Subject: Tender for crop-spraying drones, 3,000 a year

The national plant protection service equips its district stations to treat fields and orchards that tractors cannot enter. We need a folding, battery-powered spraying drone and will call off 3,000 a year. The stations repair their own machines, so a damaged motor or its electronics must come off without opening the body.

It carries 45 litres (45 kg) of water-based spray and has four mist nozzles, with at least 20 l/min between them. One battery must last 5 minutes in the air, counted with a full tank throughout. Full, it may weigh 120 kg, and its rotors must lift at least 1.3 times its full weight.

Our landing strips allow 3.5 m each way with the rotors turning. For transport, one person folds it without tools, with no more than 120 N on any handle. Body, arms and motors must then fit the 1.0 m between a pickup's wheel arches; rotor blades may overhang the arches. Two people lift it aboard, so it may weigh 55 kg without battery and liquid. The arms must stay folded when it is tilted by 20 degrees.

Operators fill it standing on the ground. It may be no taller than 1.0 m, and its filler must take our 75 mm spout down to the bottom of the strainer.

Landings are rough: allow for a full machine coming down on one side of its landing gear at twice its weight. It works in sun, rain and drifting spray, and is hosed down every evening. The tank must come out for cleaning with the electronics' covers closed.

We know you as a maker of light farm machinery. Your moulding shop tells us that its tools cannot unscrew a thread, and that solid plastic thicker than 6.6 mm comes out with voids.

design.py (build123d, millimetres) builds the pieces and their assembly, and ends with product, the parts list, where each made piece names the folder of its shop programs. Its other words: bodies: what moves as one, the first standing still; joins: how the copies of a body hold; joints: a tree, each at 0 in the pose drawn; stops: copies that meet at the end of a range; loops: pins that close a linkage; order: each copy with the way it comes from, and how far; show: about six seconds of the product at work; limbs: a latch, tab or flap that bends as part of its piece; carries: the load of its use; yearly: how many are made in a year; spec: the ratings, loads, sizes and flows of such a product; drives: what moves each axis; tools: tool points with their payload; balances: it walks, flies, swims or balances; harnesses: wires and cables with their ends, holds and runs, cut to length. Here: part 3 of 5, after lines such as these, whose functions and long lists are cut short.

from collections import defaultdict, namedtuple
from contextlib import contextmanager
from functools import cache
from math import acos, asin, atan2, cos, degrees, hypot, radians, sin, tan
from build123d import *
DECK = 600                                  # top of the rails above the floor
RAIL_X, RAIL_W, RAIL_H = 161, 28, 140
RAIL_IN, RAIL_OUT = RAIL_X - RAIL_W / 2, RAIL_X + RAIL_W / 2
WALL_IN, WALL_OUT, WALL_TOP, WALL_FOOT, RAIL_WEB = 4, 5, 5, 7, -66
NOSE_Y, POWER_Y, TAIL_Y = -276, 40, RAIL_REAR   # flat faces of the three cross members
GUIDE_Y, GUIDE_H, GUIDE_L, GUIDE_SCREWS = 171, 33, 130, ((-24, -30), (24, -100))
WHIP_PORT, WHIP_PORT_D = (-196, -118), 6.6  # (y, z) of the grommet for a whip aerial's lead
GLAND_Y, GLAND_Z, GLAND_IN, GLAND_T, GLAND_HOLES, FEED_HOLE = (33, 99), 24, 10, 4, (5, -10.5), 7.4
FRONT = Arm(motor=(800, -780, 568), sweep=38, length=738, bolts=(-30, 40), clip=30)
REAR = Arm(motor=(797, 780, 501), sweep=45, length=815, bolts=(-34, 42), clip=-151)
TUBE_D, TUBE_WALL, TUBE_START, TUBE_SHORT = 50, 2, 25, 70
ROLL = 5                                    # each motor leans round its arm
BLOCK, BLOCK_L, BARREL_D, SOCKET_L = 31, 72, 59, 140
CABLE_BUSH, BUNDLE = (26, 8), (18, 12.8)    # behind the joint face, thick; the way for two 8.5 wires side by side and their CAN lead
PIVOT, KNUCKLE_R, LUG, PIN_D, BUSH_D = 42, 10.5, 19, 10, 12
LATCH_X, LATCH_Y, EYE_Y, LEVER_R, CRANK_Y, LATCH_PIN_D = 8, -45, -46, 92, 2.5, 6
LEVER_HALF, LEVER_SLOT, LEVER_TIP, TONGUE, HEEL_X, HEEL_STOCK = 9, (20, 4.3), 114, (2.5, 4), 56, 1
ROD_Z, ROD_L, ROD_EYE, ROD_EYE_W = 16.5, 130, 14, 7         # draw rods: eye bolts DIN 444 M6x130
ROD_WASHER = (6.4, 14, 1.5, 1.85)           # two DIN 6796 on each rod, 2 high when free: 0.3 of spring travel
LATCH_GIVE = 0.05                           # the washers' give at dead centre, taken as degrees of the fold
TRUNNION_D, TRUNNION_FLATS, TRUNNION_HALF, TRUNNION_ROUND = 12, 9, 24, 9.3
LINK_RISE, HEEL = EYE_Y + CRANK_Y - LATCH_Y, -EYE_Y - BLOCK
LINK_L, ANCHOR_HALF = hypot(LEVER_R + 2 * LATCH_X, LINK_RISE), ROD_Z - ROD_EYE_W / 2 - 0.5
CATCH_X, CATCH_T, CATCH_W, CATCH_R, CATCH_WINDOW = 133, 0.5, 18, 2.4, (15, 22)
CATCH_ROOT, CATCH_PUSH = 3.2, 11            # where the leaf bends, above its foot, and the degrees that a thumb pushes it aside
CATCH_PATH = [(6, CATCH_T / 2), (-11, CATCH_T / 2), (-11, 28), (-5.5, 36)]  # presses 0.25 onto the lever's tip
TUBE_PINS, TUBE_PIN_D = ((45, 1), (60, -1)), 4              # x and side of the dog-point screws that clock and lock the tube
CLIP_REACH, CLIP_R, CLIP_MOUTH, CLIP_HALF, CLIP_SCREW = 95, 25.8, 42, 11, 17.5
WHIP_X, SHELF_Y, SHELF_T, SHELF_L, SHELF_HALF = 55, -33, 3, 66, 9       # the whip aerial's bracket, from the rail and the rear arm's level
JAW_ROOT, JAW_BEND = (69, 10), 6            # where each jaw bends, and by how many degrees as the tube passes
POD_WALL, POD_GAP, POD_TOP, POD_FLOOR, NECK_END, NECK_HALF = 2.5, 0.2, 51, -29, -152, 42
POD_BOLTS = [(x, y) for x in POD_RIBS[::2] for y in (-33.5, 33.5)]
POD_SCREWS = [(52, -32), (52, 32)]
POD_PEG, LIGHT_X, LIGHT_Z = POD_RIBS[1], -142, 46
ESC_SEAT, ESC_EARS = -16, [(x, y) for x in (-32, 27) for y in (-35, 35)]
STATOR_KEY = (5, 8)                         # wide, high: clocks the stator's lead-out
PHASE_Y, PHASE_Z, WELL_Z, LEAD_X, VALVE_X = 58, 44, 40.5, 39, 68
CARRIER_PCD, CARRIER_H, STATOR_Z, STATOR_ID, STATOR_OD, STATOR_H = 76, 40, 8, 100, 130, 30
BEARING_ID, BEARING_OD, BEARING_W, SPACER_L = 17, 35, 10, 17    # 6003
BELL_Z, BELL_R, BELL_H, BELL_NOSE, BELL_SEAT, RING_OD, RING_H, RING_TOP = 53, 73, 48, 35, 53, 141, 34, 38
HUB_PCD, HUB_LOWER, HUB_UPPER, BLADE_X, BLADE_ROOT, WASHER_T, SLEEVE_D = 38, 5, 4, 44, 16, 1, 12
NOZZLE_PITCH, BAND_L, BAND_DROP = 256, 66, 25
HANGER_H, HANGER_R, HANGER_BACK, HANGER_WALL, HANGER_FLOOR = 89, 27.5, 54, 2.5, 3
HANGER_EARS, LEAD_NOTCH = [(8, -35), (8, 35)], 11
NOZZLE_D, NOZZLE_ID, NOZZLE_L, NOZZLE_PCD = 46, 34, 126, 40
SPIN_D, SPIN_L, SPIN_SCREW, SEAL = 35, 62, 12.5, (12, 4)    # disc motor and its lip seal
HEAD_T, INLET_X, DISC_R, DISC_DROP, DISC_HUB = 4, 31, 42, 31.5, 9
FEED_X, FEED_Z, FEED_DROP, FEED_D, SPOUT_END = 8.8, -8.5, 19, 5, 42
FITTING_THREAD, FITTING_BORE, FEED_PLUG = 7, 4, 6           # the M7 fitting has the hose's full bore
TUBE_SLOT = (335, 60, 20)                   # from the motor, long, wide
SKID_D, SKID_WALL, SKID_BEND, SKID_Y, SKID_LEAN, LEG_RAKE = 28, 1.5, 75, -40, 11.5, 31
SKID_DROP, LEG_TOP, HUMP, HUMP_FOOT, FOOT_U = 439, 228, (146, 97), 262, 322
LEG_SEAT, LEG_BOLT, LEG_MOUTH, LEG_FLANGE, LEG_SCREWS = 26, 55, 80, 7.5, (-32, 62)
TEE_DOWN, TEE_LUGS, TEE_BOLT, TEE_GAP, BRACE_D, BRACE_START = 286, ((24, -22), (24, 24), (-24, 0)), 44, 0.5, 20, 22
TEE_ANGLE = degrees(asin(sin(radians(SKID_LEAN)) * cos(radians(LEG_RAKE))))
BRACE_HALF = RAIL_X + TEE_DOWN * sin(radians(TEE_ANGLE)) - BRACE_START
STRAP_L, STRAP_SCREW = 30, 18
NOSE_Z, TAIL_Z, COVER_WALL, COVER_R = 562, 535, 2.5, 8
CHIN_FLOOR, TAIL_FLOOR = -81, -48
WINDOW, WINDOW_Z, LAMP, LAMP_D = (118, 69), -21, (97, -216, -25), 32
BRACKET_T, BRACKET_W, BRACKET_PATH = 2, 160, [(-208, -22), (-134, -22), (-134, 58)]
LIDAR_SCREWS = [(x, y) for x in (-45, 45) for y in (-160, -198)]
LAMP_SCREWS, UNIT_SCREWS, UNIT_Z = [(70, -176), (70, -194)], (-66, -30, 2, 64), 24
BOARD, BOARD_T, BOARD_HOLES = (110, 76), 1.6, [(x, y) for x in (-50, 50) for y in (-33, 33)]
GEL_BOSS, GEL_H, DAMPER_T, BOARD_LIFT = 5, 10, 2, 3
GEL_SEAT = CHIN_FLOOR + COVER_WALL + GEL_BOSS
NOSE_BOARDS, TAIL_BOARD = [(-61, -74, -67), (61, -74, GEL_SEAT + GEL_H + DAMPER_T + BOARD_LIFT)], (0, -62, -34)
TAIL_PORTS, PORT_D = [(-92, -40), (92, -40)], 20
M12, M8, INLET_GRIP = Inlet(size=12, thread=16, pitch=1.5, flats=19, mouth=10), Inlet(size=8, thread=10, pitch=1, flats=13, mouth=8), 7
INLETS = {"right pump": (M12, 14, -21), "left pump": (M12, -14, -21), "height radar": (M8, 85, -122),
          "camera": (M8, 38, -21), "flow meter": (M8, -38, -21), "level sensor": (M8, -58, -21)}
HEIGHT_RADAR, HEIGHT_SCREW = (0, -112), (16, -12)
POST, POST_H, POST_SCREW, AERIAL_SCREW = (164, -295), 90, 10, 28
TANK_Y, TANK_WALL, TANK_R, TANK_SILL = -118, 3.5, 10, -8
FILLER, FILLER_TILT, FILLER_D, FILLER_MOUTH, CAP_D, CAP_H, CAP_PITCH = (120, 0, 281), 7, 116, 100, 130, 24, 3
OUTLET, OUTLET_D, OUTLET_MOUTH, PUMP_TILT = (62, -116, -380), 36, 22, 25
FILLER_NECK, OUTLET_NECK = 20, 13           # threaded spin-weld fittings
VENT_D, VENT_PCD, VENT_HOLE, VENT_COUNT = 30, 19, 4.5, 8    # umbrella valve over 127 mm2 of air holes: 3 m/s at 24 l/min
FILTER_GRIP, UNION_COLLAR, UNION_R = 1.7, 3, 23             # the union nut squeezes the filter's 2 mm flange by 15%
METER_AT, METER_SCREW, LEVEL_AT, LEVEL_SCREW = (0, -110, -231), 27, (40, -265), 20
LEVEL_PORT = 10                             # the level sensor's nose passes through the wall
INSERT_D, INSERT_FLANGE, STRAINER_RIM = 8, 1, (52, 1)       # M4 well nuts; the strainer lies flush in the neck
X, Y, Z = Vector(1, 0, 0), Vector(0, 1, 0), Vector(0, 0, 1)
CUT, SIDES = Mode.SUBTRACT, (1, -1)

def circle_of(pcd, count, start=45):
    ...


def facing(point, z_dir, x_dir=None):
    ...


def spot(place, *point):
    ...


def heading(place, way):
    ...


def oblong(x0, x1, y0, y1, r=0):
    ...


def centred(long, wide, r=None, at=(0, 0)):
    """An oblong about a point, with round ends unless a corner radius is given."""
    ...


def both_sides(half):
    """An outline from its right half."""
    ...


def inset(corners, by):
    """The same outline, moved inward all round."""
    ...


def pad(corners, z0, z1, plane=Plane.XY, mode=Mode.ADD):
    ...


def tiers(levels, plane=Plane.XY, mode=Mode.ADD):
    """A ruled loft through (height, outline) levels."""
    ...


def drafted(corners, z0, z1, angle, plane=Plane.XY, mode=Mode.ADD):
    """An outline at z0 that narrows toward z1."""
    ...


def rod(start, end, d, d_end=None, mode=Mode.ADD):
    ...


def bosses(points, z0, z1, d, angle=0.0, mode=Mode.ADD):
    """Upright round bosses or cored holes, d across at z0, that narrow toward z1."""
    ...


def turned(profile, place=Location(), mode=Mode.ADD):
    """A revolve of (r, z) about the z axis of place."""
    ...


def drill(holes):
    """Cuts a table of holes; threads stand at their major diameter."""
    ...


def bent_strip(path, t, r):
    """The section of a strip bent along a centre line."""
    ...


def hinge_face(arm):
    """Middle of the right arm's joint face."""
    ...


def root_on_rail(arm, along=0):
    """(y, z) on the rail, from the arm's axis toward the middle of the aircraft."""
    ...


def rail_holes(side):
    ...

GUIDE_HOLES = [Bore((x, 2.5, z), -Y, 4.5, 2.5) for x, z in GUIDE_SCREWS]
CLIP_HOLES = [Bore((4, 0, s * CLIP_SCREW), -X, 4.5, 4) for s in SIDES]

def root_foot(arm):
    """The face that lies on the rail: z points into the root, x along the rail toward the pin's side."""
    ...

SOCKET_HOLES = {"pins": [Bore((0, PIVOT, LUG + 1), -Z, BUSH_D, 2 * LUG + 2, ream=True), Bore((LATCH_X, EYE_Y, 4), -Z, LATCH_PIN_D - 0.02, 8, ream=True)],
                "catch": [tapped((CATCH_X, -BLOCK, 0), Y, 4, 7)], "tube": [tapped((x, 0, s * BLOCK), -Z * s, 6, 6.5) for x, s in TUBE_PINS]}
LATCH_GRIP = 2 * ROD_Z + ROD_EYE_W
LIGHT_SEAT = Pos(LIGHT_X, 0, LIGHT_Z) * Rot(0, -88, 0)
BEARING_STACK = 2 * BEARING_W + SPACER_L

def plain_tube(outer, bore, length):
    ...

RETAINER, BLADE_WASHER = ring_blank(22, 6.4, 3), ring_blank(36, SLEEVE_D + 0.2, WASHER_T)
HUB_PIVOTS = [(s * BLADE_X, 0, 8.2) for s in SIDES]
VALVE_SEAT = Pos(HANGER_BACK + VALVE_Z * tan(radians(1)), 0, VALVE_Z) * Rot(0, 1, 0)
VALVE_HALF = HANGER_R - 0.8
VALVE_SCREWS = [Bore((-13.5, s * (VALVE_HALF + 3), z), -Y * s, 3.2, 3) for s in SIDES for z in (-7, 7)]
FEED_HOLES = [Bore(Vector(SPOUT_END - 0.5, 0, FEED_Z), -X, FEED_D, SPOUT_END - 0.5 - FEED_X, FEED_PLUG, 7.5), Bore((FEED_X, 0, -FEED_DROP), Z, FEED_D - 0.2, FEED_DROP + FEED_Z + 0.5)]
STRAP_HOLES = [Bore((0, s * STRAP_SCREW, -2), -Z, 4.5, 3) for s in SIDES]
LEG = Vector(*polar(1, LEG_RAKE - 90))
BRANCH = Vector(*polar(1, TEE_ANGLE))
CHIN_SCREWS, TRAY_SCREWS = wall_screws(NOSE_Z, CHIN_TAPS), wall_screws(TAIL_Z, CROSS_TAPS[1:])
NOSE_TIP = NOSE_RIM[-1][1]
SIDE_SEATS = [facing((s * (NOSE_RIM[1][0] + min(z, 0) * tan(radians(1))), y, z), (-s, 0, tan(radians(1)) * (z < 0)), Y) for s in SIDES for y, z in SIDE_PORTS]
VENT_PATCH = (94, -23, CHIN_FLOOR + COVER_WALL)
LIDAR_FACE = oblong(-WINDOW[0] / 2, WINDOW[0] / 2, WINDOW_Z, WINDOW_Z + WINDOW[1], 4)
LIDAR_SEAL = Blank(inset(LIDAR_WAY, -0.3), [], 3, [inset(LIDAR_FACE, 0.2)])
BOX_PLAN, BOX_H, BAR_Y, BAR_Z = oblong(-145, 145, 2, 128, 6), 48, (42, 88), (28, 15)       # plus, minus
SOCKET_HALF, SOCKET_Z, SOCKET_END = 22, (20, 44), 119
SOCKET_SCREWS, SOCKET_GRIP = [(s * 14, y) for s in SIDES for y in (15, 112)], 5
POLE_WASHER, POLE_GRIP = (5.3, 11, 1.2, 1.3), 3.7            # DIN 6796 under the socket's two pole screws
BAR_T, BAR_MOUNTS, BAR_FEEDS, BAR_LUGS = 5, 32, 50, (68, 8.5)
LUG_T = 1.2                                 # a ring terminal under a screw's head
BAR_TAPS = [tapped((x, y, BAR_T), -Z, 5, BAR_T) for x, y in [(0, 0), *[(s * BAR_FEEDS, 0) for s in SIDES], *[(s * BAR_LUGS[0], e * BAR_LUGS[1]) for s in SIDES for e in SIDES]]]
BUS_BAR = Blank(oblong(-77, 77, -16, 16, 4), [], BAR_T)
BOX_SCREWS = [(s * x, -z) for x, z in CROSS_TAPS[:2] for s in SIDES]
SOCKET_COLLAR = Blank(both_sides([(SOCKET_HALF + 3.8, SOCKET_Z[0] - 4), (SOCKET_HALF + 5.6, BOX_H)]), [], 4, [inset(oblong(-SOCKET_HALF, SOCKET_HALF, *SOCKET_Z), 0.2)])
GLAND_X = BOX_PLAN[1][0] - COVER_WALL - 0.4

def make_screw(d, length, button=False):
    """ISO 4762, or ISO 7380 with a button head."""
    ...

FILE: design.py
def make_conical_washer(bore, outer, t, high):
    """DIN 6796 at its fitted height; the inner edge stands on z = 0."""
    a, b = bore / 2, outer / 2
    with BuildPart() as washer:
        turned([(a, 0), (a + 0.8, 0), (b, high - t), (b, high), (b - 0.8, high), (a, t)])
    return washer.part


def make_bush():
    with BuildPart() as bush:
        turned([(PIN_D / 2 + 0.02, 1), (9, 1), (9, 0), (BUSH_D / 2, 0), (BUSH_D / 2, -16), (PIN_D / 2 + 0.02, -16)])
    return bush.part


def make_grommet(way, hole=PORT_D, wall=COVER_WALL):
    r = hole / 2
    with BuildPart() as grommet:
        turned([(0, -2), (r + 2, -2, 0.7), (r + 2, 0), (r, 0), (r, wall), (r + 0.7, wall), (r - 0.4, wall + 2.5), (0, wall + 2.5)])
        pad(centred(*way), -2, wall + 2.5, mode=CUT)
    return grommet.part


def make_panel_socket(kind):
    """Screwed in from outside, with a seal under its hexagon."""
    with BuildPart() as socket:
        with BuildSketch():
            RegularPolygon(kind.flats / 2, 6, major_radius=False)
        extrude(amount=-4)
        bosses([(0, 0)], 0, INLET_GRIP + 1, kind.thread)
        bosses([(0, 0)], 0, -kind.mouth, kind.size + 3)
        bosses([(0, 0)], -1, -kind.mouth, kind.size + 0.2, mode=CUT)
        bosses([(0, 0)], 0, -kind.mouth, 2 * kind.size / 3)        # contact carrier
    return socket.part


def make_blanking_plug():
    r = FEED_HOLE / 2 + 0.3
    with BuildPart() as plug:
        turned([(0, -2), (r + 1, -2), (r + 1, 0), (r, 0), (r, 7), (r - 1, 9), (0, 9)])
    return plug.part


def make_well_nut():
    with BuildPart() as nut:
        bosses([(0, 0)], 0, INSERT_FLANGE, 11)
        bosses([(0, 0)], 0, -16, INSERT_D + 0.4)
        bosses([(0, 0)], INSERT_FLANGE, -14, 4, mode=CUT)
    return nut.part


def make_gel_mount():
    with BuildPart() as mount:
        turned([(0, -4), (1.5, -4), (1.5, 0), (4, 0), (4, GEL_H), (1.5, GEL_H), (1.5, GEL_H - 4.5), (0, GEL_H - 4.5)])
    return mount.part


def make_filler_neck():
    with BuildPart() as fitting:
        add(plain_tube(FILLER_D, FILLER_MOUTH, FILLER_NECK))
        bosses([(0, 0)], FILLER_NECK - STRAINER_RIM[1], FILLER_NECK, 2 * STRAINER_RIM[0] + 0.6, mode=CUT)
    return fitting.part


def make_eye_bolt():
    with BuildPart() as bolt:
        Cylinder(ROD_EYE / 2, ROD_EYE_W, rotation=(0, 0, 180))
        rod(X * 4, X * ROD_L, 6)
        Cylinder(LATCH_PIN_D / 2, ROD_EYE_W, mode=CUT)
    return bolt.part


FUSE_LEAD = (7, 25, 4.5)


def make_fuse_holder():
    half = FUSE_LEAD[0]
    with BuildPart() as holder:
        pad(oblong(-5, 5, -5, 9, 3), 0, LUG_T)
        pad(oblong(-half, half, 7, 31, 2), 0, 10)
        bosses([(0, 0)], 0, LUG_T, 5.3, mode=CUT)
    return holder.part


def make_tie_mount():
    with BuildPart() as saddle:
        pad(oblong(-11, 11, -7, 7, 2), 0, 8)
        bosses([(0, 0)], 3, 8, 8, mode=CUT)
        bosses([(0, 0)], 0, 3, 4.4, mode=CUT)
        pad(oblong(5, 9.5, -8, 8), 3, 5.5, mode=CUT)
    return saddle.part


# ================================================================ bought units
def arm_tube(arm):
    with BuildPart() as tube:
        with BuildSketch(Plane.YZ.offset(TUBE_START)):
            Circle(TUBE_D / 2)
            Circle(TUBE_D / 2 - TUBE_WALL, mode=CUT)
        extrude(amount=arm.length - TUBE_SHORT - TUBE_START)
        bosses([(arm.length + POD_PEG, 0)], 0, -TUBE_D, 6.1, mode=CUT)
        for turn in (ROLL, 180 - ROLL):     # one pair of holes for an arm of either hand
            for x, side in TUBE_PINS:
                rod(X * x, spot(Rot(turn, 0, 0), x, 0, side * TUBE_D), TUBE_PIN_D + 0.05, mode=CUT)
        if arm is REAR:
            back, long, wide = TUBE_SLOT
            pad(oblong(arm.length - back - long / 2, arm.length - back + long / 2, -wide / 2, wide / 2, 6), -TUBE_D, 0, mode=CUT)
    return tube.part


def make_stator():
    """36 wound teeth on a laminated ring."""
    with BuildPart() as stator:
        with BuildSketch():
            Circle(STATOR_ID / 2 + 4)
            with PolarLocations(STATOR_OD / 2 - 6.1, 36):
                Rectangle(12, 5)
            Circle(STATOR_ID / 2 + 0.02, mode=CUT)
        extrude(amount=STATOR_H)
        with Locations(Z * STATOR_H / 2), PolarLocations(PHASE_Y + 0.8, 36):
            Box(8.5, 8.6, STATOR_H + 5)
        pad(oblong(-11, 11, PHASE_Y - 4, PHASE_Y + 4), PHASE_Z - POD_TOP - STATOR_Z, -1)     # potted lead-out
        pad(oblong(0.1 - STATOR_KEY[0] / 2, STATOR_KEY[0] / 2 - 0.1, STATOR_ID / 2 - 2.5, STATOR_ID / 2 + 1), STATOR_H - STATOR_KEY[1] + 1, STATOR_H)
    return stator.part


def make_magnet_ring():
    """42 magnets in a steel ring."""
    with BuildPart() as ring:
        with BuildSketch():
            Circle(RING_OD / 2)
            Circle(RING_OD / 2 - 2.2, mode=CUT)
            with PolarLocations(STATOR_OD / 2 + 2.1, 42):
                Rectangle(3, 8)
        extrude(amount=RING_H)
    return ring.part


ESC_BACK, ESC_TOP, ESC_PHASES = -48, 6, (0, -16, 13)
PLUG_Z, PLUG_IN, PLUG_OUT = -5, 12, 18
PLUG_NOSE = oblong(-14, 14, PLUG_Z - 6, PLUG_Z + 6, 5)


def make_speed_controller():
    with BuildPart() as esc:
        pad(oblong(ESC_BACK, 34, -28, 28, 4), ESC_SEAT, ESC_TOP)
        for x in {x for x, _ in ESC_EARS}:
            pad(oblong(x - 5, x + 5, -40, 40, 4), ESC_SEAT, ESC_SEAT + 2)
        bosses(ESC_EARS, ESC_SEAT, ESC_SEAT + 2, 3.4, mode=CUT)
        pad(oblong(-16, 16, -27, ESC_PHASES[1], 2), ESC_TOP, ESC_PHASES[2] + 6)
        pad(PLUG_NOSE, ESC_BACK, ESC_BACK + PLUG_IN, Plane.YZ, CUT)
    return esc.part


def make_arm_plug():
    """Power and CAN in one keyed plug. It passes through tube and socket, so that controller or arm come off without opening the airframe."""
    with BuildPart() as plug:
        pad(PLUG_NOSE, ESC_BACK, ESC_BACK + PLUG_IN, Plane.YZ)
        pad(inset(PLUG_NOSE, -1.5), ESC_BACK - PLUG_OUT, ESC_BACK, Plane.YZ)
    return plug.part


def make_arm_light():
    with BuildPart() as light:
        pad(oblong(-13, 13, -23, 23, 4), 0, 9)
        fillet(light.edges().group_by(Axis.Z)[-1], 3)
        bosses([(0, -16), (0, 16)], 4, 9, 6, mode=CUT)
        bosses([(0, -16), (0, 16)], 0, 4, 3.2, mode=CUT)
    return light.part


def make_disc_motor():
    with BuildPart() as motor:
        bosses([(0, 0)], 0, SPIN_L, SPIN_D)
        turned([(0, 0), (2.55, 0), (2.55, 7.9), (9, 7.9), (9, 44.1), (2.55, 44.1), (2.55, 51), (0, 51)], mode=CUT)
        bosses(circle_of(2 * SPIN_SCREW, 2, 90), 0, 7, 3, mode=CUT)
    return motor.part


def make_disc_motor_rotor():
    with BuildPart() as rotor:
        turned([(0, 50), (2.5, 50), (2.5, 44), (8.5, 44), (8.5, 8), (2.5, 8), (2.5, 0.5 - DISC_DROP), (2, 0.5 - DISC_DROP), (2, -DISC_DROP - 6), (0, -DISC_DROP - 6)])
        pad(oblong(2, 4, -3, 3), -DISC_DROP, DISC_HUB - DISC_DROP, mode=CUT)
    return rotor.part


VALVE_OUT = 15                              # the valve's axis from its seat


def make_valve(tee):
    """Diaphragm anti-drip valve on its saddle, with a port on top and the outlet below. The tee has a slanted inlet too, and feeds the next valve from its top."""
    with BuildPart() as valve:
        pad(bent_strip([(-18, -VALVE_HALF - 1.5), (1.5, -VALVE_HALF - 1.5), (1.5, VALVE_HALF + 1.5), (-18, VALVE_HALF + 1.5)], 3, 7), -12, 12)
        rod((0, 0, 0), (VALVE_OUT + 11, 0, 0), 20)
        turned([(0, -32), (5, -32), (5, -22), (7, -20), (7, 14), (8.5, 14), (8.5, 22), (0, 22)], Pos(VALVE_OUT, 0, 0))
        if tee:
            rod((VALVE_OUT + 2, 0, 6), (VALVE_OUT + 16, 0, 20), 15)
        drill(VALVE_SCREWS)
    return valve.part


def make_hose_fitting():
    with BuildPart() as fitting:
        pad(circle_of(11.5, 6, 30), 0, 6)
        turned([(0, -4), (FITTING_THREAD / 2, -4), (FITTING_THREAD / 2, 0), (4.8, 0), (4.8, 14), (0, 14)])
        bosses([(0, 0)], -4, 14, FITTING_BORE, mode=CUT)
    return fitting.part


PUMP_AXIS = Pos(0, -22, 6) * Rot(PUMP_TILT, 0, 0)   # from the outlet neck's face: y up, z forward
PUMP_PORT = (0, 20, 26)
SUCTION, SUCTION_D, SUCTION_WALL = ((0, 0, 6), spot(PUMP_AXIS, 0, 5, 17)), 8, 2     # the duct from the inlet to the impeller's eye

def make_pump():
    with BuildPart() as pump:
        turned([(0, FILTER_GRIP), (16.7, FILTER_GRIP), (16.7, FILTER_GRIP + UNION_COLLAR), (13.5, FILTER_GRIP + UNION_COLLAR), (13.5, 29), (0, 29)])
        turned([(0, 4), (29, 4, 2), (29, 28, 2), (26, 29), (26, 78, 4), (9, 78), (8, 75), (0, 75)], PUMP_AXIS)
        for k in range(12):
            pad(oblong(11, 27.2, -1, 1), 44, 80, Plane(PUMP_AXIS * Rot(0, 0, 30 * k + 15)))
        rod((0, -10, PUMP_PORT[2]), PUMP_PORT, 16)
        rod(*SUCTION, SUCTION_D + 2 * SUCTION_WALL)
        bosses([(0, 0)], 0, 10, OUTLET_MOUTH, mode=CUT)
        turned([(0, 13.9), (22, 13.9), (22, 24.1), (4.05, 24.1), (4.05, 66), (0, 66)], PUMP_AXIS, CUT)
        rod(*SUCTION, SUCTION_D, mode=CUT)
        rod((0, -14, PUMP_PORT[2]), PUMP_PORT, 8, mode=CUT)
    return pump.part


def make_union_nut():
    """Captive behind the collar of the pump's inlet: only the nut turns, while the pump is held with its port upward."""
    shoulder = FILTER_GRIP + UNION_COLLAR
    with BuildPart() as nut:
        turned([(OUTLET_D / 2, -11), (UNION_R - 1.5, -11), (UNION_R - 1.5, shoulder + 3, 1), (13.8, shoulder + 3), (13.8, shoulder), (OUTLET_D / 2, shoulder)])
        for k in range(12):
            pad(oblong(UNION_R - 2.5, UNION_R, -1.5, 1.5, 0.8), -11, shoulder, Plane(Rot(0, 0, 30 * k + 15)))
    return nut.part


def make_impeller():
    with BuildPart() as impeller:
        turned([(0, 14), (4, 14), (4, 22), (20, 22), (20, 24), (4, 24), (4, 65), (0, 65)])
        with Locations(Z * 18.5), PolarLocations(13, 6):
            Box(13, 1.5, 8)
    return impeller.part


def make_outlet_filter():
    with BuildPart() as thimble:
        turned([(9.5, 2), (17.5, 2), (17.5, 0), (10.5, 0), (10, -40), (0, -40), (0, -39.2), (9.2, -39.2)])
    return thimble.part


def make_strainer():
    with BuildPart() as basket:
        turned([(48.5, STRAINER_RIM[1]), STRAINER_RIM, (STRAINER_RIM[0], 0), (49.5, 0), (43, -85), (0, -85), (0, -84), (42, -84)])
    return basket.part


def make_vent():
    with BuildPart() as vent:
        turned([(0, -1.5), (VENT_D / 2, -0.6), (VENT_D / 2, 0), (3, 0), (3, 3), (4, 3), (2, 5), (0, 5)])
    return vent.part


METER_PORT, METER_EYE = (17, 40, 15), 40


def make_flow_meter():
    x, y, z = METER_PORT
    with BuildPart() as meter:
        pad(oblong(-33, 33, -27, 27, 6), 0, 28)
        chamfer(meter.edges().group_by(Axis.Z)[-1], 2)
        pad(oblong(-17, 17, -14, 14, 3), 28, 30)
        for s in SIDES:
            rod((s * x, -y, z), (s * x, y, z), 17)
            for end in SIDES:               # hose nuts
                pad([(s * x + u, z + v) for u, v in circle_of(23, 6, 0)], end * (y - 10), end * (y - 1), Plane.XZ)
            rod((s * x, -y, z), (s * x, y, z), 8, mode=CUT)
            pad(oblong(s * 30, s * METER_EYE, -8, 8, 2), 18, 24)
            pad(oblong(s * 33, s * (METER_EYE - 3), -4, 4), 18, 24, mode=CUT)
        bosses([(s * METER_SCREW, 0) for s in SIDES], 3, 30, 8, mode=CUT)
        bosses([(s * METER_SCREW, 0) for s in SIDES], 0, 3, 4.4, mode=CUT)
    return meter.part


def make_level_sensor():
    """Its wetted nose reads the head of liquid from full down to 6 litres; the flow meter counts the rest. Its O-ring is squeezed by 25%."""
    with BuildPart() as sensor:
        pad(oblong(-8, 8, -26, 26, 6), 0, 3)
        pad(oblong(-13, 13, -15, 15, 4), 0, 12)
        bosses([(0, 0)], 0, 0.5, LEVEL_PORT + 5.4, mode=CUT)
        bosses([(0, 0)], 1, -7, LEVEL_PORT)
        bosses([(0, s * LEVEL_SCREW) for s in SIDES], 0, 3, 4.4, mode=CUT)
    return sensor.part


def make_lidar():
    with BuildPart() as lidar:
        pad(LIDAR_FACE, 150, 227, Plane.XZ)
        for x in range(-48, 49, 12):
            pad(oblong(x - 3, x + 3, -200, -149), WINDOW_Z + WINDOW[1] - 5, WINDOW_Z + WINDOW[1], mode=CUT)
        bosses(LIDAR_SCREWS, WINDOW_Z, WINDOW_Z + 9, 4, mode=CUT)
    return lidar.part


def make_lidar_window():
    with BuildPart() as window:
        pad(inset(LIDAR_FACE, 3), 227, 240, Plane.XZ)
        bosses([(0, 15)], -40, 60, 500, mode=Mode.INTERSECT)
    return window.part


def make_headlight():
    """z points forward; the ear lies in the lamp's middle plane, under the bracket, so that one lamp serves left and right."""
    with BuildPart() as lamp:
        turned([(0, -48), (13, -48), (13, -24), (LAMP_D / 2, -22), (LAMP_D / 2, 0), (14, 0), (14, -3), (0, -3)])
        pad(oblong(-32, -10, -2, 2), -45, -17)
        for x, y in LAMP_SCREWS:
            rod((x - LAMP[0], -2, LAMP[1] - y), (x - LAMP[0], 2, LAMP[1] - y), 3, mode=CUT)
    return lamp.part


def make_headlight_lens():
    with BuildPart() as lens:
        turned([(0, -3), (14, -3), (14, 0.5), (7, 4, 14), (0, 4)])
    return lens.part


def electronics_unit(width, depth, screws):
    """A finned case on the bracket's upright; z points rearward."""
    with BuildPart() as unit:
        pad(oblong(-width / 2, width / 2, -30, 30, 3), 0, depth)
        for x in range(8 - width // 2, width // 2 - 6, 6):
            pad(oblong(x - 1.8, x + 1.8, -30, 4), depth - 7, depth, mode=CUT)
        bosses([(s * (screws[1] - screws[0]) / 2, 0) for s in SIDES], 0, 8, 3, mode=CUT)
    return unit.part


def make_rtk_aerial():
    with BuildPart() as aerial:
        turned([(0, 0), (33, 0), (33, 2.5, 1), (24.5, 2.5), (24.5, 9), (23.5, 9.5), (21.5, 42, 3), (0, 42)])
        bosses([(0, s * AERIAL_SCREW) for s in SIDES], 0, 3, 3.2, mode=CUT)
    return aerial.part


def make_whip_aerial():
    with BuildPart() as whip:
        turned([(0, 9), (3, 9), (3, 0), (9, 0), (9, -26, 2), (4, -28), (3.5, -138, 2), (0, -138)])
    return whip.part


def make_height_radar():
    with BuildPart() as radar:
        pad([(-24, 0), (24, 0), (24, -42, 3), (-8, -62, 3), (-24, -62, 3)], -24, 26, Plane.XZ)
        chamfer(radar.faces().sort_by(Axis.Y)[0].edges(), 1.5)
        pad(oblong(-26, 26, -28, 24, 2), -8, 0)
        add(Pos(-14, -26, -44) * Rot(90, 0, 0) * make_screw(4, 3, True))
        bosses([(s * HEIGHT_SCREW[0], HEIGHT_SCREW[1]) for s in SIDES], 0, -8, 3, mode=CUT)
    return radar.part


def brace_cradle():
    pad(oblong(-STRAP_L / 2, STRAP_L / 2, -24, 24, 3), -18, -6)
    rod(-X * 20, X * 20, BRACE_D, mode=CUT)
    bosses([(0, s * STRAP_SCREW) for s in SIDES], -6, -15, 4, mode=CUT)


def make_radar_pod():
    with BuildPart() as pod:
        brace_cradle()
        turned([(0, -17), (14, -17), (22, -32), (37, -33, 3), (37, -48), (34.5, -49), (33.5, -116, 5), (0, -116)])
    return pod.part


CAMERA_HEAD, CAMERA_EYE, CAMERA_EYE_D = (32, -50, -94), (16, -75), 17       # half width, top and foot; x and z of its two openings


def make_camera():
    """A round head with two openings hangs on four rubber balls under a ribbed neck."""
    (half, top, foot), (x, z) = CAMERA_HEAD, CAMERA_EYE
    with BuildPart() as head:
        pad(both_sides([(half, foot, 26), (half, top, 14)]), -20, 20, Plane.XZ)
        fillet(head.faces().filter_by(Axis.Y).edges(), 6)
        drafted(centred(2 * x + CAMERA_EYE_D + 7, CAMERA_EYE_D + 7, 11.5, (0, z)), 12, 24, 5, Plane.XZ)
        for s in SIDES:
            rod((s * x, -24, z), (s * x, -8, z), CAMERA_EYE_D, mode=CUT)
        pad(centred(14, 3, at=(0, top - 9)), 17, 21, Plane.XZ, CUT)
    with BuildPart() as camera:
        brace_cradle()
        tiers([(-17, oblong(-15, 15, -16, 16, 3)), (-36, oblong(-21, 21, -19, 19, 6))])
        for rib in (-9, 0, 9):
            pad([(-15, -17), (-20, -17), (-21, -37), (-15, -37)], rib - 1, rib + 1, Plane.YZ)
        pad(oblong(-30, 30, -22, 22, 12), -44, -36)
        add(head.part)
        with Locations(Z * (top + 2)), GridLocations(46, 24, 2, 2):
            Sphere(6.5)
    return camera.part


BATTERY, BATTERY_FOOT, BATTERY_TOP, BLADES_Y = (120, 75), -237, 62, POWER_Y + 32 - GUIDE_Y
CONTACT_X, CONTACT_Z, GUIDE_PIN_X, FLOAT, BARB = 9, BLADES_Y + GUIDE_Y - POWER_Y, 19.5, 1.5, 2.8


def make_battery():
    """Origin between the guides, on the deck. Its grooves end on the guides, and sprung barbs catch under them."""
    (w, d), groove = BATTERY, RAIL_IN - GUIDE_H - 0.3
    with BuildPart() as pack:
        pad(oblong(-w, w, -d + 3, d - 3, 12), BATTERY_FOOT, BATTERY_TOP)
        chamfer(pack.edges().group_by(Axis.Z)[-1] + pack.edges().group_by(Axis.Z)[0], 6)
        for x in range(-90, 91, 30):
            pad(oblong(x - 4, x + 4, -d, d, 2), BATTERY_FOOT + 20, 0)
        pad(oblong(-36, 36, BLADES_Y - 16, 0, 8), 14, BATTERY_TOP - 8)
        pad(bent_strip([(-70, BATTERY_TOP - 4), (-58, BATTERY_TOP + 32), (58, BATTERY_TOP + 32), (70, BATTERY_TOP - 4)], 10, 8), -13, 13, Plane.XZ)
        bosses([(x, 45) for x in (-30, -18, -6, 6, 28)], BATTERY_TOP, BATTERY_TOP + 1, 8)       # charge lights and button
        for s in SIDES:
            slot = centred(4.2, 18.4, 0.3, (s * CONTACT_X, BLADES_Y))
            tiers([(14, inset(slot, -1)), (16, slot), (36, slot)], mode=CUT)
            turned([(0, 14), (5, 14), (3.05, 17), (3.05, 46), (0, 46)], Pos(s * GUIDE_PIN_X, BLADES_Y, 0), CUT)
            pad(oblong(s * groove, s * 130, -14.6, 14.6), BATTERY_FOOT, 0, mode=CUT)
            pad([(s * x, z) for x, z in ((groove - 2, -60), (groove - 6, -60), (groove - 6, -146), (groove + 1, -146), (groove + 1, -142), (groove - 2, -142))], -14.6, 14.6, Plane.XZ, CUT)
            pad([(s * groove, -GUIDE_L - 0.1), (s * (groove + BARB), -GUIDE_L - 0.1), (s * groove, -GUIDE_L - 11)], -9, 9, Plane.XZ)
    return pack.part


def make_battery_socket():
    """Screwed to the box; inside it, braids join the pole tabs to the floating head."""
    head = oblong(-26, 26, CONTACT_Z - 11.5, CONTACT_Z + 11.5)
    with BuildPart() as socket:
        pad(oblong(-SOCKET_HALF, SOCKET_HALF, -2, SOCKET_END, 3), *SOCKET_Z)
        pad(oblong(-32, 32, -12, 1.5, 2), 14, BOX_H - 0.5)
        pad(inset(head, -FLOAT), 2, 9.5, Plane.XZ, CUT)
        pad(inset(head, 2.2 - FLOAT), 9, 12, Plane.XZ, CUT)
        for y, z in zip(BAR_Y, BAR_Z):
            pad(oblong(-23, 23, y - 17, y + 17), 0, z + BAR_T, mode=CUT)
            bosses([(0, y)], z + BAR_T + POLE_GRIP, SOCKET_Z[1], 12, mode=CUT)
            bosses([(0, y)], z, SOCKET_Z[1], 5.5, mode=CUT)
        bosses(SOCKET_SCREWS, SOCKET_Z[0] + SOCKET_GRIP, SOCKET_Z[1], 9, mode=CUT)
        bosses(SOCKET_SCREWS, *SOCKET_Z, 4.5, mode=CUT)
    return socket.part


def make_battery_socket_head():
    """Floats in the socket; its tapered pins enter the pack before the blades do."""
    with BuildPart() as head:
        pad(plate := oblong(-26, 26, CONTACT_Z - 11.5, CONTACT_Z + 11.5), 2, 9.4, Plane.XZ)
        pad(inset(plate, 2.2), 9, 13.5, Plane.XZ)
        for s in SIDES:
            blade = centred(4, 18, 0.3, (s * CONTACT_X, CONTACT_Z))
            tiers([(13, blade), (31, blade), (34, inset(blade, 1.2))], Plane.XZ)
            turned([(0, 13), (3, 13), (3, 38), (1, 44), (0, 44)], Pos(s * GUIDE_PIN_X, 0, CONTACT_Z) * Rot(90, 0, 0))
    return head.part


# ================================================================ where each copy stands, in the order of assembly
PLACES, BODIES, JOINS, JOINTS, LOOPS, STOPS, DRIVES, LEAVES, FLOWS = defaultdict(list), defaultdict(list), [], [], [], [], [], [], []
STEPS, INLET_COPIES = [[]], {}
UP, DOWN, FLIP, ABOUT = (0, 0, 1), (0, 0, -1), Rot(180, 0, 0), Rot(0, 0, 180)
BLADES_ASIDE = 22                           # folded blades, from the arm
BLADE_SWING = (-118, 132)                   # backward and forward, until the neck meets a hub screw


def stand(piece, place, body="frame"):
    PLACES[piece].append(place)
    BODIES[body].append(name := f"{piece}-{len(PLACES[piece])}")
    return name


def step(names, place, way, travel):
    STEPS[-1].append({"put": names, "from": [round(v, 5) for v in heading(place, way)], "travel": travel})


def fit(piece, place, body="frame", way=UP, travel=60):
    """Stands a copy, which comes in from way in its own coordinates."""
    step([name := stand(piece, place, body)], place, way, travel)
    return name


def fit_all(piece, seat, points, body="frame", way=UP, travel=40):
    step(names := [stand(piece, seat * Pos(*p), body) for p in points], seat, way, travel)
    return names


def screw_into(piece, place, holes, travel=20):
    for hole in holes:
        fit(piece, place * facing(hole.at, -hole.along), travel=travel)


@contextmanager
def group(name, place, way, travel):
    STEPS.append([])
    yield
    built = STEPS.pop()
    STEPS[-1].append({"group": name, "steps": built})
    step([f"@{name}"], place, way, travel)


def hinge(name, on, moves, place, sense=1, **more):
    JOINTS.append({"name": name, "type": "hinge", "on": on, "moves": moves, "at": place.position, "axis": heading(place, Z * sense), **more})


RAILS = {side: Pos(side * RAIL_X, 0, DECK) for side in SIDES}
CROSSES = [Pos(0, NOSE_Y, DECK), Pos(0, POWER_Y, DECK) * ABOUT, Pos(0, TAIL_Y, DECK) * ABOUT]
NOSE, TAIL, BOX, TANK = Pos(0, NOSE_Y, NOSE_Z), Pos(0, TAIL_Y, TAIL_Z) * ABOUT, Pos(0, POWER_Y, DECK) * Rot(-90, 0, 0), Pos(0, TANK_Y, DECK)
UPRIGHT = NOSE * Pos(0, BRACKET_PATH[1][0] + BRACKET_T / 2, UNIT_Z) * Rot(90, 180, 0)
FUSES = {side: BOX * Pos(side * BAR_FEEDS, BAR_Y[0], BAR_Z[0] + BAR_T) * Rot(0, 0, 90 + 90 * side) for side in SIDES}
GLANDS = {(side, arm): BOX * Pos(side * GLAND_X, y, GLAND_Z) * Rot(turn, 0, 0) * Rot(0, 90 * side, 0) for side in SIDES for arm, y, turn in zip((FRONT, REAR), GLAND_Y, (0, 180))}
FEED_GLANDS = ((1, FRONT), (-1, REAR))      # the boards' feeds leave by these; the others' small holes are plugged
COMPUTER, RADIO = (UPRIGHT * Pos(-sum(screws) / 2, 0) for screws in (UNIT_SCREWS[2:], UNIT_SCREWS[:2]))


class Limb:
    """One of the four arms. hand is 1 where the pin lies to the left of the tube, and spin is 1 where the rotor turns anticlockwise from above.
    The leaning thrust yaws the aircraft the same way as the rotor's drag: 24 + 19 N m in a loaded hover."""

    def __init__(self, name, arm, side, propeller):
        self.name, self.arm, self.side, self.propeller = name, arm, side, propeller
        end, face = arm.motor[1] / abs(arm.motor[1]), hinge_face(arm)
        self.hand, self.body = round(-side * end), f"{name} arm"
        self.spin, self.valves, self.grommets = -self.hand, [], {}
        self.level = Pos(side * face.X, face.Y, face.Z) * Rot(0, 0, 90 + side * (end * arm.sweep - 90))
        self.joint = self.level * Rot(90 - 90 * self.hand, 0, 0)
        self.tube = self.level * Rot(-ROLL * self.hand, 0, 0)
        self.pod = self.tube * Pos(arm.length, 0, 0)
        self.clip = Pos(side * RAIL_OUT, arm.clip, face.Z) * Rot(0, 0, 90 - 90 * side) * Rot(90, 0, 0)
        seat = (self.joint.inverse() * self.clip * Pos(CLIP_REACH, 0, 0)).position - Y * PIVOT
        self.fold = round(degrees(atan2(seat.Y, seat.X) + asin(PIVOT / seat.length)), 2)
        span = spot(Rot(0, 0, -self.fold), -LATCH_X, LATCH_Y - PIVOT) - Vector(LATCH_X, EYE_Y - PIVOT)      # from the lever's eye to the anchor, folded
        crank = hypot(LEVER_R, CRANK_Y)
        spread = acos((span.length ** 2 + crank ** 2 - LINK_L ** 2) / (2 * span.length * crank))
        self.throw = round(360 + degrees(asin(CRANK_Y / crank) - atan2(span.Y, span.X) - spread), 2)

    def jaws(self):
        return {f"{self.name} {which} jaw": JAW_BEND for which in ("upper", "lower")} if self.arm is REAR else {}

    def nozzles(self):
        return {"outer": self.pod * Pos(0, 0, POD_FLOOR), "inner": self.pod * Pos(-NOZZLE_PITCH, 0, POD_FLOOR) * ABOUT} if self.arm is REAR else {}


LIMBS = [Limb("front right", FRONT, 1, 28), Limb("front left", FRONT, -1, 68), Limb("rear right", REAR, 1, -10), Limb("rear left", REAR, -1, 104)]


def skid_plane(side, end=1):
    return Pos(side * RAIL_X, SKID_Y, DECK - RAIL_H) * Rot(0, -side * SKID_LEAN, 0) * facing((0, 0, 0), X * end, Y * end)


def brace_place(end):
    """The brace's middle: x across the aircraft, y up between the legs."""
    tee = skid_plane(1, end) * Pos(LEG_TOP, 0, 0)
    point, down = spot(tee, *LEG * TEE_DOWN), heading(tee, LEG)
    return facing((0, point.Y, point.Z), down.cross(X), X)


def build_frame():
    for place in CROSSES:
        fit("Cross member", place, travel=150)
    for side, rail in RAILS.items():
        holes = rail_holes(side)
        beam = fit("Right rail" if side > 0 else "Left rail", rail, way=X * side)
        JOINS.append([fit("Tank strip", Pos(side * RAIL_IN, TANK_Y, DECK) * Rot(0, 0, 90 * side), way=Y), beam, "glue"])
        step([stand("Screw M6x16", rail * facing(Vector(h.at) + h.along * WALL_IN, h.along)) for h in holes["cross"]], rail, X * side, 45)
        for limb in LIMBS:
            if limb.side == side:
                JOINS.append([fit("Slot liner", rail * facing((side * RAIL_W / 2, *root_on_rail(limb.arm)), -X * side, Y), way=DOWN, travel=15), beam, "press"])
                limb.root = fit("Front root" if limb.arm is FRONT else "Rear root", limb.joint, way=root_foot(limb.arm).z_dir)
                limb.holder = fit("Arm clip" if limb.arm is FRONT else "Aerial bracket", limb.clip, way=X)
                screw_into("Screw M4x8", limb.clip, CLIP_HOLES)
        step([stand("Screw M6x16", rail * facing(Vector(h.at) + h.along * WALL_OUT, h.along)) for h in holes["root"]], rail, -X * side, 45)
        JOINS.append([fit("Small grommet", rail * facing((side * RAIL_W / 2, *WHIP_PORT), -X * side), way=DOWN, travel=15), beam, "press"])
        fit("Battery guide", guide := Pos(side * RAIL_IN, GUIDE_Y, DECK) * Rot(0, 0, 90 * side), way=Y)
        screw_into("Button screw M4x8", guide, GUIDE_HOLES)
        for hole in holes["hose"]:
            fit("Tie mount", seat := rail * facing(hole.at, -hole.along, Y), travel=20)
            fit("Screw M4x10", seat * Pos(0, 0, 3), travel=20)
    for limb in LIMBS[2:]:
        fit("Thin nut M6", limb.clip * Pos(WHIP_X, SHELF_Y + SHELF_T, 0) * Rot(-90, 0, 0), way=Y, travel=30)
        limb.whip = fit("Whip aerial", limb.clip * Pos(WHIP_X, SHELF_Y, 0) * Rot(-90, 0, 0), way=DOWN, travel=20)


def build_landing_gear():
    """The braces tie both skids into one frame, which is bolted under the rails."""
    with group("landing gear", Location(), DOWN, 100):
        braces = {end: stand("Brace", brace_place(end)) for end in (-1, 1)}
        for side in SIDES:
            with group(f"{'right' if side > 0 else 'left'} skid", Location(), X * side, 60):
                skid = fit("Skid", skid_plane(side))
                for end in SIDES:
                    STEPS[-1].append({"put": [foot := stand("Foot", skid_plane(side, end) * Pos(FOOT_U, -SKID_DROP, 0) * Rot(0, 90, 0))], "along": skid})
                    JOINS.append([foot, skid, "press"])
                    fit("Leg socket", top := skid_plane(side, end) * Pos(LEG_TOP, 0, 0), way=-LEG, travel=70)
                    fit("Screw M5x45", top * Pos(LEG * LEG_BOLT + Z * 19))
                    fit("Lock nut M5", top * Pos(LEG * LEG_BOLT - Z * 19) * FLIP, travel=15)
            for end in SIDES:
                tee = brace_place(end) * Rot(0, 90 + 90 * side, 0) * Pos(-BRACE_HALF - BRACE_START, 0, 0) * Rot(0, 0, -TEE_ANGLE)
                shells = [fit("Right tee shell", tee * Pos(0, 0, TEE_GAP), travel=30)]
                if side > 0:
                    step([braces[end]], tee, DOWN, 30)
                shells.append(fit("Left tee shell", tee * FLIP * Pos(0, 0, TEE_GAP), travel=30))
                JOINS.extend([shell, tube, "clamp"] for shell in shells for tube in (skid, braces[end]))
                for screw, points, half in (("Screw M4x16", TEE_LUGS, 5), ("Screw M4x35", [tuple(BRANCH * TEE_BOLT)[:2]], 14.5)):
                    fit_all(screw, tee * Pos(0, 0, half), points)
                    fit_all("Lock nut M4", tee * FLIP * Pos(0, 0, half), [(x, -y) for x, y in points], travel=15)
    for side in SIDES:
        for end in SIDES:
            fit_all("Screw M5x16", skid_plane(side, end) * Pos(LEG_TOP, -LEG_FLANGE, 0) * Rot(90, 0, 0), [(u, 0) for u in LEG_SCREWS], travel=20)
    for end, unit in ((-1, "Camera"), (1, "Radar pod")):
        fit(unit, seat := Pos(brace_place(end).position), way=DOWN, travel=30)
        strap = fit("Brace strap", seat, travel=30)
        fit_all("Screw M4x12", seat, [h.at for h in STRAP_HOLES])
        JOINS.append([strap, braces[end], "clamp"])


def fit_board(piece, place, screw="Tapping screw 2.9x9.5"):
    fit(piece, place, travel=150)
    fit_all(screw, place * Pos(0, 0, BOARD_T), BOARD_HOLES)


def build_bays():
    fit("Power box", BOX, travel=30)
    fit_all("Screw M4x8", BOX * Pos(0, 0, COVER_WALL), BOX_SCREWS, travel=60)
    for limb in LIMBS:
        limb.gland = fit("Power gland", seat := GLANDS[limb.side, limb.arm], way=DOWN, travel=15)
        JOINS.append([limb.gland, "Power box-1", "press"])
        if (limb.side, limb.arm) not in FEED_GLANDS:
            plug = stand("Blanking plug", seat * Pos(0, GLAND_HOLES[1], -GLAND_IN))
            STEPS[-1].append({"put": [plug], "path": [heading(seat, Z * -15), heading(BOX, Z * BOX_H), Z * 200]})
            JOINS.append([plug, limb.gland, "press"])
    for y, z in zip(BAR_Y, BAR_Z):
        fit("Bus bar", bar := BOX * Pos(0, y, z))
        fit_all("Tapping screw 4.2x16", bar * Pos(0, 0, BUS_BAR.t), [(s * BAR_MOUNTS, 0) for s in SIDES])
    step([stand(piece, FUSES[side]) for piece, side in zip(("Feed fuse", "Twin feed fuse"), SIDES)], BOX, UP, 40)
    for y, z in zip(BAR_Y, BAR_Z):
        fit_all("Screw M5x8", BOX * Pos(0, y, z + LUG_T), [h.at for h in BAR_TAPS[1:]])
    with group("battery socket", BOX, UP, 60):
        step([socket := stand("Battery socket", BOX), stand("Battery socket head", BOX)], BOX, UP, 60)
        JOINS.append([fit("Socket collar", BOX * Pos(0, 1.5 + SOCKET_COLLAR.t, 0) * Rot(90, 0, 0), way=DOWN, travel=SOCKET_END), socket, "press"])
    fit_all("Conical washer M5", BOX, poles := [(0, y, z + BAR_T + POLE_GRIP) for y, z in zip(BAR_Y, BAR_Z)])
    fit_all("Screw M5x10", BOX * Pos(0, 0, POLE_WASHER[3]), poles)
    fit_all("Tapping screw 4.2x16", BOX * Pos(0, 0, SOCKET_Z[0] + SOCKET_GRIP), SOCKET_SCREWS)
    for tray, place, screws in (("Chin", NOSE, CHIN_SCREWS), ("Tail tray", TAIL, TRAY_SCREWS)):
        fit(tray, place, way=-Y, travel=100)
        step([stand("Screw M4x8", place * facing(h.at, -Y)) for h in screws], place, -Y, 20)
    JOINS.extend([grommet, "Tail tray-1", "press"] for grommet in fit_all("Twin grommet", TAIL * Pos(0, 0, TAIL_FLOOR), TAIL_PORTS, way=DOWN, travel=15))     # buttoned in by its lips
    for unit, (kind, x, y) in INLETS.items():
        INLET_COPIES[unit] = fit(f"Panel socket M{kind.size}", NOSE * Pos(x, y, CHIN_FLOOR), way=DOWN, travel=20)
    JOINS.extend([fit("Grommet", NOSE * seat * Pos(0, 0, COVER_WALL) * FLIP, way=DOWN, travel=15), "Chin-1", "press"] for seat in SIDE_SEATS)
    JOINS.extend([patch, "Chin-1", "glue"] for patch in fit_all("Vent membrane", NOSE, [(s * VENT_PATCH[0], *VENT_PATCH[1:]) for s in SIDES]))
    JOINS.append([fit("Tail seal", TAIL), "Tail tray-1", "glue"])
    JOINS.append([fit("Tail gland", TAIL * Rot(90, 0, 0), travel=15), "Right rail-1", "glue"])
    fit("Height radar", seat := NOSE * Pos(*HEIGHT_RADAR, CHIN_FLOOR), way=DOWN)
    fit_all("Screw M3x8", seat * Pos(0, HEIGHT_SCREW[1], COVER_WALL), [(s * HEIGHT_SCREW[0], 0) for s in SIDES])
    fit_all("Gel mount", seat := NOSE * Pos(*NOSE_BOARDS[1][:2], GEL_SEAT), BOARD_HOLES)
    fit("Damper plate", seat * Pos(0, 0, GEL_H), travel=150)
    fit_all("Board spacer", seat * Pos(0, 0, GEL_H + DAMPER_T), BOARD_HOLES)
    fit_board("Flight board", NOSE * Pos(*NOSE_BOARDS[1]), "Screw M3x10")
    fit_board("Spray board", NOSE * Pos(*NOSE_BOARDS[0]))
    fit_board("Spray board", TAIL * Pos(*TAIL_BOARD))
    for side in SIDES:
        lamp = NOSE * Pos(side * LAMP[0], *LAMP[1:]) * Rot(90, 0, 90 - 90 * side)
        step([light := stand("Headlight", lamp), stand("Headlight lens", lamp)], lamp, DOWN, 40)
        JOINS.append([light, "Chin-1", "glue"])     # a bead of silicone shuts the gap round it
    with group("sensor deck", NOSE, UP, 120):
        fit("Sensor bracket", NOSE)
        fit("Perception computer", COMPUTER)
        fit("RTK radio", RADIO)
        fit_all("Screw M3x8", UPRIGHT * FLIP * Pos(0, 0, BRACKET_T), [(-x, 0) for x in UNIT_SCREWS])
    step([stand("Lidar", NOSE), stand("Lidar window", NOSE)], NOSE, UP, 100)
    JOINS.append([fit("Lidar seal", NOSE * Pos(0, NOSE_TIP + LIDAR_SEAL.t, 0) * Rot(90, 0, 0), travel=30), "Lidar-1", "press"])
    fit_all("Screw M4x12", NOSE * Pos(0, 0, WINDOW_Z - BRACKET_T - 3) * FLIP, [(x, -y) for x, y in LIDAR_SCREWS], travel=70)
    fit_all("Screw M3x6", NOSE * Pos(0, 0, WINDOW_Z), [(s * x, y) for x, y in LAMP_SCREWS for s in SIDES])


def build_arm(limb):
    name, arm, joint = limb.name, limb.body, limb.joint
    pivot, lever, link = limb.level * Pos(0, limb.hand * PIVOT, 0), f"{name} lever", f"{name} link"
    eye, crank, anchor = (limb.level * Pos(x, limb.hand * y, 0) for x, y in ((LATCH_X, EYE_Y), (LATCH_X + LEVER_R, EYE_Y + CRANK_Y), (-LATCH_X, LATCH_Y)))
    limb.bush = fit("Cable bush", facing(spot(joint, -CABLE_BUSH[0], 0, 0), heading(joint, -X), Z), way=DOWN)
    JOINS.append([limb.bush, limb.root, "press"])
    with group(arm, joint, X, 60):
        limb.socket = socket = fit("Arm socket", joint, arm)
        limb.boom = fit("Front arm tube" if limb.arm is FRONT else "Rear arm tube", limb.tube, arm, X, 130)
        for hole in SOCKET_HOLES["tube"]:   # set while the glue is wet
            fit("Tube screw", joint * facing(hole.at, -hole.along), arm, travel=20)
        bushes = [fit("Hinge bush", pivot * turn * Pos(0, 0, LUG), arm, travel=25) for turn in (Location(), FLIP)]
        handle = fit("Latch lever", joint * Pos(LATCH_X, EYE_Y, 0), lever, -Y, 30)
        dowel = fit("Lever pin", eye * Pos(0, 0, -LEVER_HALF), arm, travel=45)
        catch = fit("Lever catch", seat := joint * Pos(CATCH_X, -BLOCK, 0) * Rot(90, 0, 0), arm, X, 20)
        fit("Button screw M4x6", seat * Pos(0, 0, CATCH_T), arm)
        draw = joint * Pos(-LATCH_X, LATCH_Y, 0) * Rot(0, 0, degrees(asin(LINK_RISE / LINK_L)))
        fit("Trunnion", draw * Pos(LINK_L, 0, 0), link)
        for k, z in enumerate((ROD_Z, -ROD_Z), 1):      # the nuts are set so that the shut lever draws the faces together with 5.5 kN
            with group(f"{name} draw rod {k}", draw, -X, 30):
                fit("Draw rod", draw * Pos(0, 0, z), link)
                fit("Thin nut M6", draw * Pos(LINK_L - TRUNNION_FLATS / 2, 0, z) * Rot(0, -90, 30), link, DOWN, 30)
            stack = draw * Pos(LINK_L + TRUNNION_FLATS / 2, 0, z) * Rot(0, 90, 30)
            fit("Conical washer M6", stack, link, travel=25)
            fit("Conical washer M6", stack * Pos(0, 0, 2 * ROD_WASHER[3]) * FLIP, link, DOWN, 25)
            fit("Lock nut M6", stack * Pos(0, 0, 2 * ROD_WASHER[3]), link, travel=20)
    fit("Hinge pin", pivot * Pos(0, 0, BLOCK), travel=80)
    fit("Lock nut M8", pivot * FLIP * Pos(0, 0, BLOCK), travel=15)
    fit("Latch pin", anchor * Pos(0, 0, LATCH_GRIP / 2), link, travel=55)
    fit("Clip 5", anchor * Pos(0, 0, -LATCH_GRIP / 2 - 0.72) * ABOUT, link, -X, 12)
    JOINS.extend([[limb.boom, socket, "glue"], [dowel, socket, "press"], *[[bush, socket, "press"] for bush in bushes]])     # bushes come oversize
    LEAVES.append({"name": f"{name} catch", "of": catch, "box": [(-20, -CATCH_W, CATCH_ROOT), (0, CATCH_W, 40)],
                   "at": spot(seat, CATCH_PATH[1][0], 0, CATCH_ROOT), "axis": heading(seat, Y), "range": [0, CATCH_PUSH]})
    for side, jaw in zip(SIDES, limb.jaws()):
        x, y = JAW_ROOT
        low, high = sorted((side * y, side * (1 - SHELF_Y)))
        LEAVES.append({"name": jaw, "of": limb.holder, "box": [(SHELF_L + 0.1, low, -CLIP_HALF), (CLIP_REACH + CLIP_R, high, CLIP_HALF)],
                       "at": spot(limb.clip, x, side * y, 0), "axis": heading(limb.clip, Z * side), "range": [0, JAW_BEND]})
    keeps = [limb.holder, limb.boom]        # the clip's jaws close behind the folded arm
    hinge(f"{name} fold", "frame", arm, pivot, limb.hand, range=[-LATCH_GIVE, limb.fold], after=stowed(limb), holds_by=keeps)
    hinge(lever, arm, lever, eye, -limb.hand, range=[0, limb.throw], after=stowed(limb), holds_by=[catch, handle])
    hinge(link, lever, link, crank, limb.hand)
    LOOPS.append({"between": [link, "frame"], "at": anchor.position, "axis": Z})
    STOPS.extend([{"joint": f"{name} fold", "at": 0, "between": [socket, limb.root]}, {"joint": f"{name} fold", "at": limb.fold, "between": [limb.boom, limb.holder]}])


def blades_folded(limb, aside):
    """Both blades side by side, back along the arm and turned aside, away from the body."""
    return {f"{limb.name} rotor": (90 - limb.propeller) * limb.spin - aside, f"{limb.name} blade 1": 90, f"{limb.name} blade 2": -90}


def stowed(limb):
    """What moves before an arm folds: the blades, before a rear arm the front arm of its side, the lever's catch, and the jaws that the tube spreads."""
    front, rear = (other for other in LIMBS if other.side == limb.side)
    before = stowed(front) | {f"{front.name} lever": front.throw} if limb is rear else blades_folded(front, BLADES_ASIDE) | blades_folded(rear, 90)
    return before | {f"{limb.name} catch": CATCH_PUSH} | limb.jaws()

def build_pod(limb):
    """Each ball bearing is drawn as two plain rings"""
    name, arm, pod, rotor = limb.name, limb.body, limb.pod, f"{limb.name} rotor"
    deck, bell = pod * Pos(0, 0, POD_TOP), pod * Pos(0, 0, BELL_Z) * Rot(0, 0, limb.propeller)
    with group(f"{name} controller", pod, DOWN, 60):
        lower = fit("Lower mount", pod, arm)
        if limb.arm is REAR:
            JOINS.append([fit("Grommet", pod * Pos(LEAD_X, 0, POD_FLOOR), arm, DOWN, 15), lower, "press"])
        limb.esc = fit("Speed controller", pod, arm)
        fit_all("Screw M3x8", pod * Pos(0, 0, ESC_SEAT + 2), ESC_EARS, arm)
        limb.plug = fit("Arm plug", pod, arm, -X, 15)
    for which, top in limb.nozzles().items():       # their hose and lead are laid through the pod while it is open
        build_nozzle(limb, which, top)
    with group(f"{name} motor", pod, UP, 60):
        carrier = fit("Stator carrier", deck, arm)
        limb.stator = fit("Stator", deck * Pos(0, 0, STATOR_Z), arm)
        bearings = []
        for z in (BEARING_W + SPACER_L, 0):
            rings = [stand("Bearing outer ring", deck * Pos(0, 0, z), arm), stand("Bearing inner ring", deck * Pos(0, 0, z), rotor)]
            step(rings, deck, DOWN, 50)
            bearings.append(rings)
            if z:
                fit("Bearing spacer", deck * Pos(0, 0, BEARING_W), arm, DOWN)
                fit("Shaft spacer", deck * Pos(0, 0, BEARING_W), rotor, DOWN)       # the retainer clamps the inner rings through it, and not through the balls
        with group(f"{name} bell", bell, UP, 60):
            cup = fit("Rotor bell", bell, rotor)
            magnets = fit("Magnet ring", bell * Pos(0, 0, RING_TOP - RING_H), rotor, DOWN)
            shaft = fit("Rotor shaft", bell * Pos(0, 0, BELL_SEAT), rotor)
        fit("Shaft retainer", deck * FLIP, rotor)
        fit("Screw M6x16", deck * FLIP * Pos(0, 0, RETAINER.t), rotor)
        upper = fit("Upper mount", pod, arm, DOWN)
        fit_all("Screw M6x16", deck * FLIP * Pos(0, 0, POD_WALL), circle_of(CARRIER_PCD, 4), arm, travel=70)
        limb.light = fit("Front arm light" if limb.arm is FRONT else "Rear arm light", pod * LIGHT_SEAT, arm)
        fit_all("Screw M3x10", pod * LIGHT_SEAT * Pos(0, 0, 4), [(0, -16), (0, 16)], arm)
    fit_all("Lock nut M5", pod * Pos(0, 0, 4.5), POD_BOLTS, arm)
    fit_all("Screw M5x16", pod * FLIP * Pos(0, 0, 4.5), POD_BOLTS, arm, travel=50)
    fit_all("Screw M4x12", pod * FLIP * Pos(0, 0, 4.5), POD_SCREWS, arm, travel=50)
    JOINS.extend([[limb.plug, limb.esc, "press"], [limb.stator, carrier, "glue"], [magnets, cup, "glue"], [shaft, cup, "press"], [lower, limb.boom, "clamp"], [upper, limb.boom, "clamp"]])
    JOINS.extend([ring, seat, "press"] for rings in bearings for ring, seat in zip(rings, (carrier, shaft)))      # seats M7 and k5, drawn at their nominal sizes
    hinge(rotor, arm, rotor, deck * Pos(0, 0, BEARING_STACK / 2), limb.spin)
    DRIVES.append({"joint": rotor, "by": [limb.stator, magnets], "rated": 22.8, "peak": 30, "speed": 2400 * 6, "brake": False})     # 250 N at 1770 rpm, 460 N at 2400


def build_propeller(limb):
    rotor, hub = f"{limb.name} rotor", limb.pod * Pos(0, 0, BELL_Z + BELL_SEAT) * Rot(0, 0, limb.propeller)
    pivots, root = [p[:2] for p in HUB_PIVOTS], HUB_LOWER + WASHER_T
    with group(f"{limb.name} propeller", hub, UP, 60):
        fit("Lower hub plate", hub, rotor)
        fit_all("Button screw M8x40", hub * FLIP, pivots, rotor)
        fit_all("Blade sleeve", hub * Pos(0, 0, HUB_LOWER), pivots, rotor)
        washers = fit_all("Blade washer", hub * Pos(0, 0, HUB_LOWER), pivots, rotor)
        for k, washer in enumerate(washers):
            name, place = f"{limb.name} blade {k + 1}", hub * Rot(0, 0, 180 * k) * Pos(BLADE_X, 0, root + BLADE_ROOT / 2)
            wing = fit("CCW blade" if limb.spin > 0 else "CW blade", place, name)
            hinge(name, rotor, name, place, range=sorted(limb.spin * end for end in BLADE_SWING), holds_by=[washer, wing])      # friction, set by the lock nut
        fit_all("Blade washer", hub * Pos(0, 0, root + BLADE_ROOT), pivots, rotor)
        fit("Upper hub plate", top := hub * Pos(0, 0, root + BLADE_ROOT + WASHER_T), rotor)
        fit_all("Lock nut M8", top * Pos(0, 0, HUB_UPPER), pivots, rotor)
    fit_all("Screw M6x16", hub * Pos(0, 0, HUB_LOWER), circle_of(HUB_PCD, 4), rotor)


def build_nozzle(limb, which, top):
    arm, disc, head = limb.body, f"{limb.name} {which} disc", top * Pos(0, 0, -HANGER_H - NOZZLE_L)
    if which == "inner":
        band = top * Pos(0, 0, -POD_FLOOR)
        JOINS.append([fit("Nozzle band", band, arm), limb.boom, "clamp"])
        fit("Nozzle saddle", band, arm, DOWN)
    with group(f"{limb.name} {which} nozzle", top, DOWN, 40):
        plate = fit("Feed head", head, arm)
        seal = fit("Lip seal", head * Pos(0, 0, -SEAL[1]), arm)
        step(motor := [stand("Disc motor", head, arm), stand("Disc motor rotor", head, disc)], head, UP, 60)
        fit_all("Screw M3x10", head * FLIP * Pos(0, 0, HEAD_T), circle_of(2 * SPIN_SCREW, 2, 90), arm)
        fit("Nozzle body", head, arm, travel=80)
        fit_all("Screw M3x10", head * FLIP * Pos(0, 0, HEAD_T), circle_of(NOZZLE_PCD, 4), arm)
        fit("Plug M6x6", head * facing(FEED_HOLES[0].at, X), arm, travel=15)       # set in thread sealant
        fit("Hose fitting", head * Pos(INLET_X, 0, 0), arm)
        with group(disc, head, DOWN, 40):
            JOINS.append([*(fit(piece, head * Pos(0, 0, -DISC_DROP), disc) for piece in ("Spray disc", "Disc cover")), "weld"])
        fit("Lock nut M4", head * FLIP * Pos(0, 0, DISC_DROP), disc)
        hanger = fit("Nozzle hanger", top, arm)
        limb.grommets[which] = fit("Nozzle grommet", top * Pos(0, 0, HANGER_FLOOR - HANGER_H) * FLIP, arm, DOWN, 100)     # shuts the body round the motor's lead
        JOINS.append([limb.grommets[which], hanger, "press"])
        fit_all("Screw M3x10", top * Pos(0, 0, HANGER_FLOOR - HANGER_H), circle_of(NOZZLE_PCD, 3, 0), arm, travel=100)
        limb.valves.append(fit("Anti-drip valve" if which == "inner" else "End anti-drip valve", top * VALVE_SEAT, arm, X))
        for hole in VALVE_SCREWS:
            fit("Tapping screw 2.9x9.5", top * VALVE_SEAT * facing(hole.at, -hole.along), arm, travel=20)
    for x, y in HANGER_EARS:
        screw = stand("Screw M4x12", top * Pos(x, y, -4) * FLIP, arm)
        STEPS[-1].append({"put": [screw], "path": [heading(top, Z * -25), heading(top, Y * 3 * y)]})
    JOINS.append([seal, plate, "press"])    # the seal comes oversize, and its lip undersize
    FLOWS.append({"of": "water", "bar": 2, "in": spot(head, INLET_X, 0, 12), "out": spot(head, FEED_X, 0, 1 - FEED_DROP), "bore": 3.5})
    hinge(disc, arm, disc, head * Pos(0, 0, 25))
    DRIVES.append({"joint": disc, "by": motor, "rated": 0.1, "peak": 0.25, "speed": 18000 * 6, "brake": False})     # full speed up to 1.8 l/min, 5400 rpm at 6
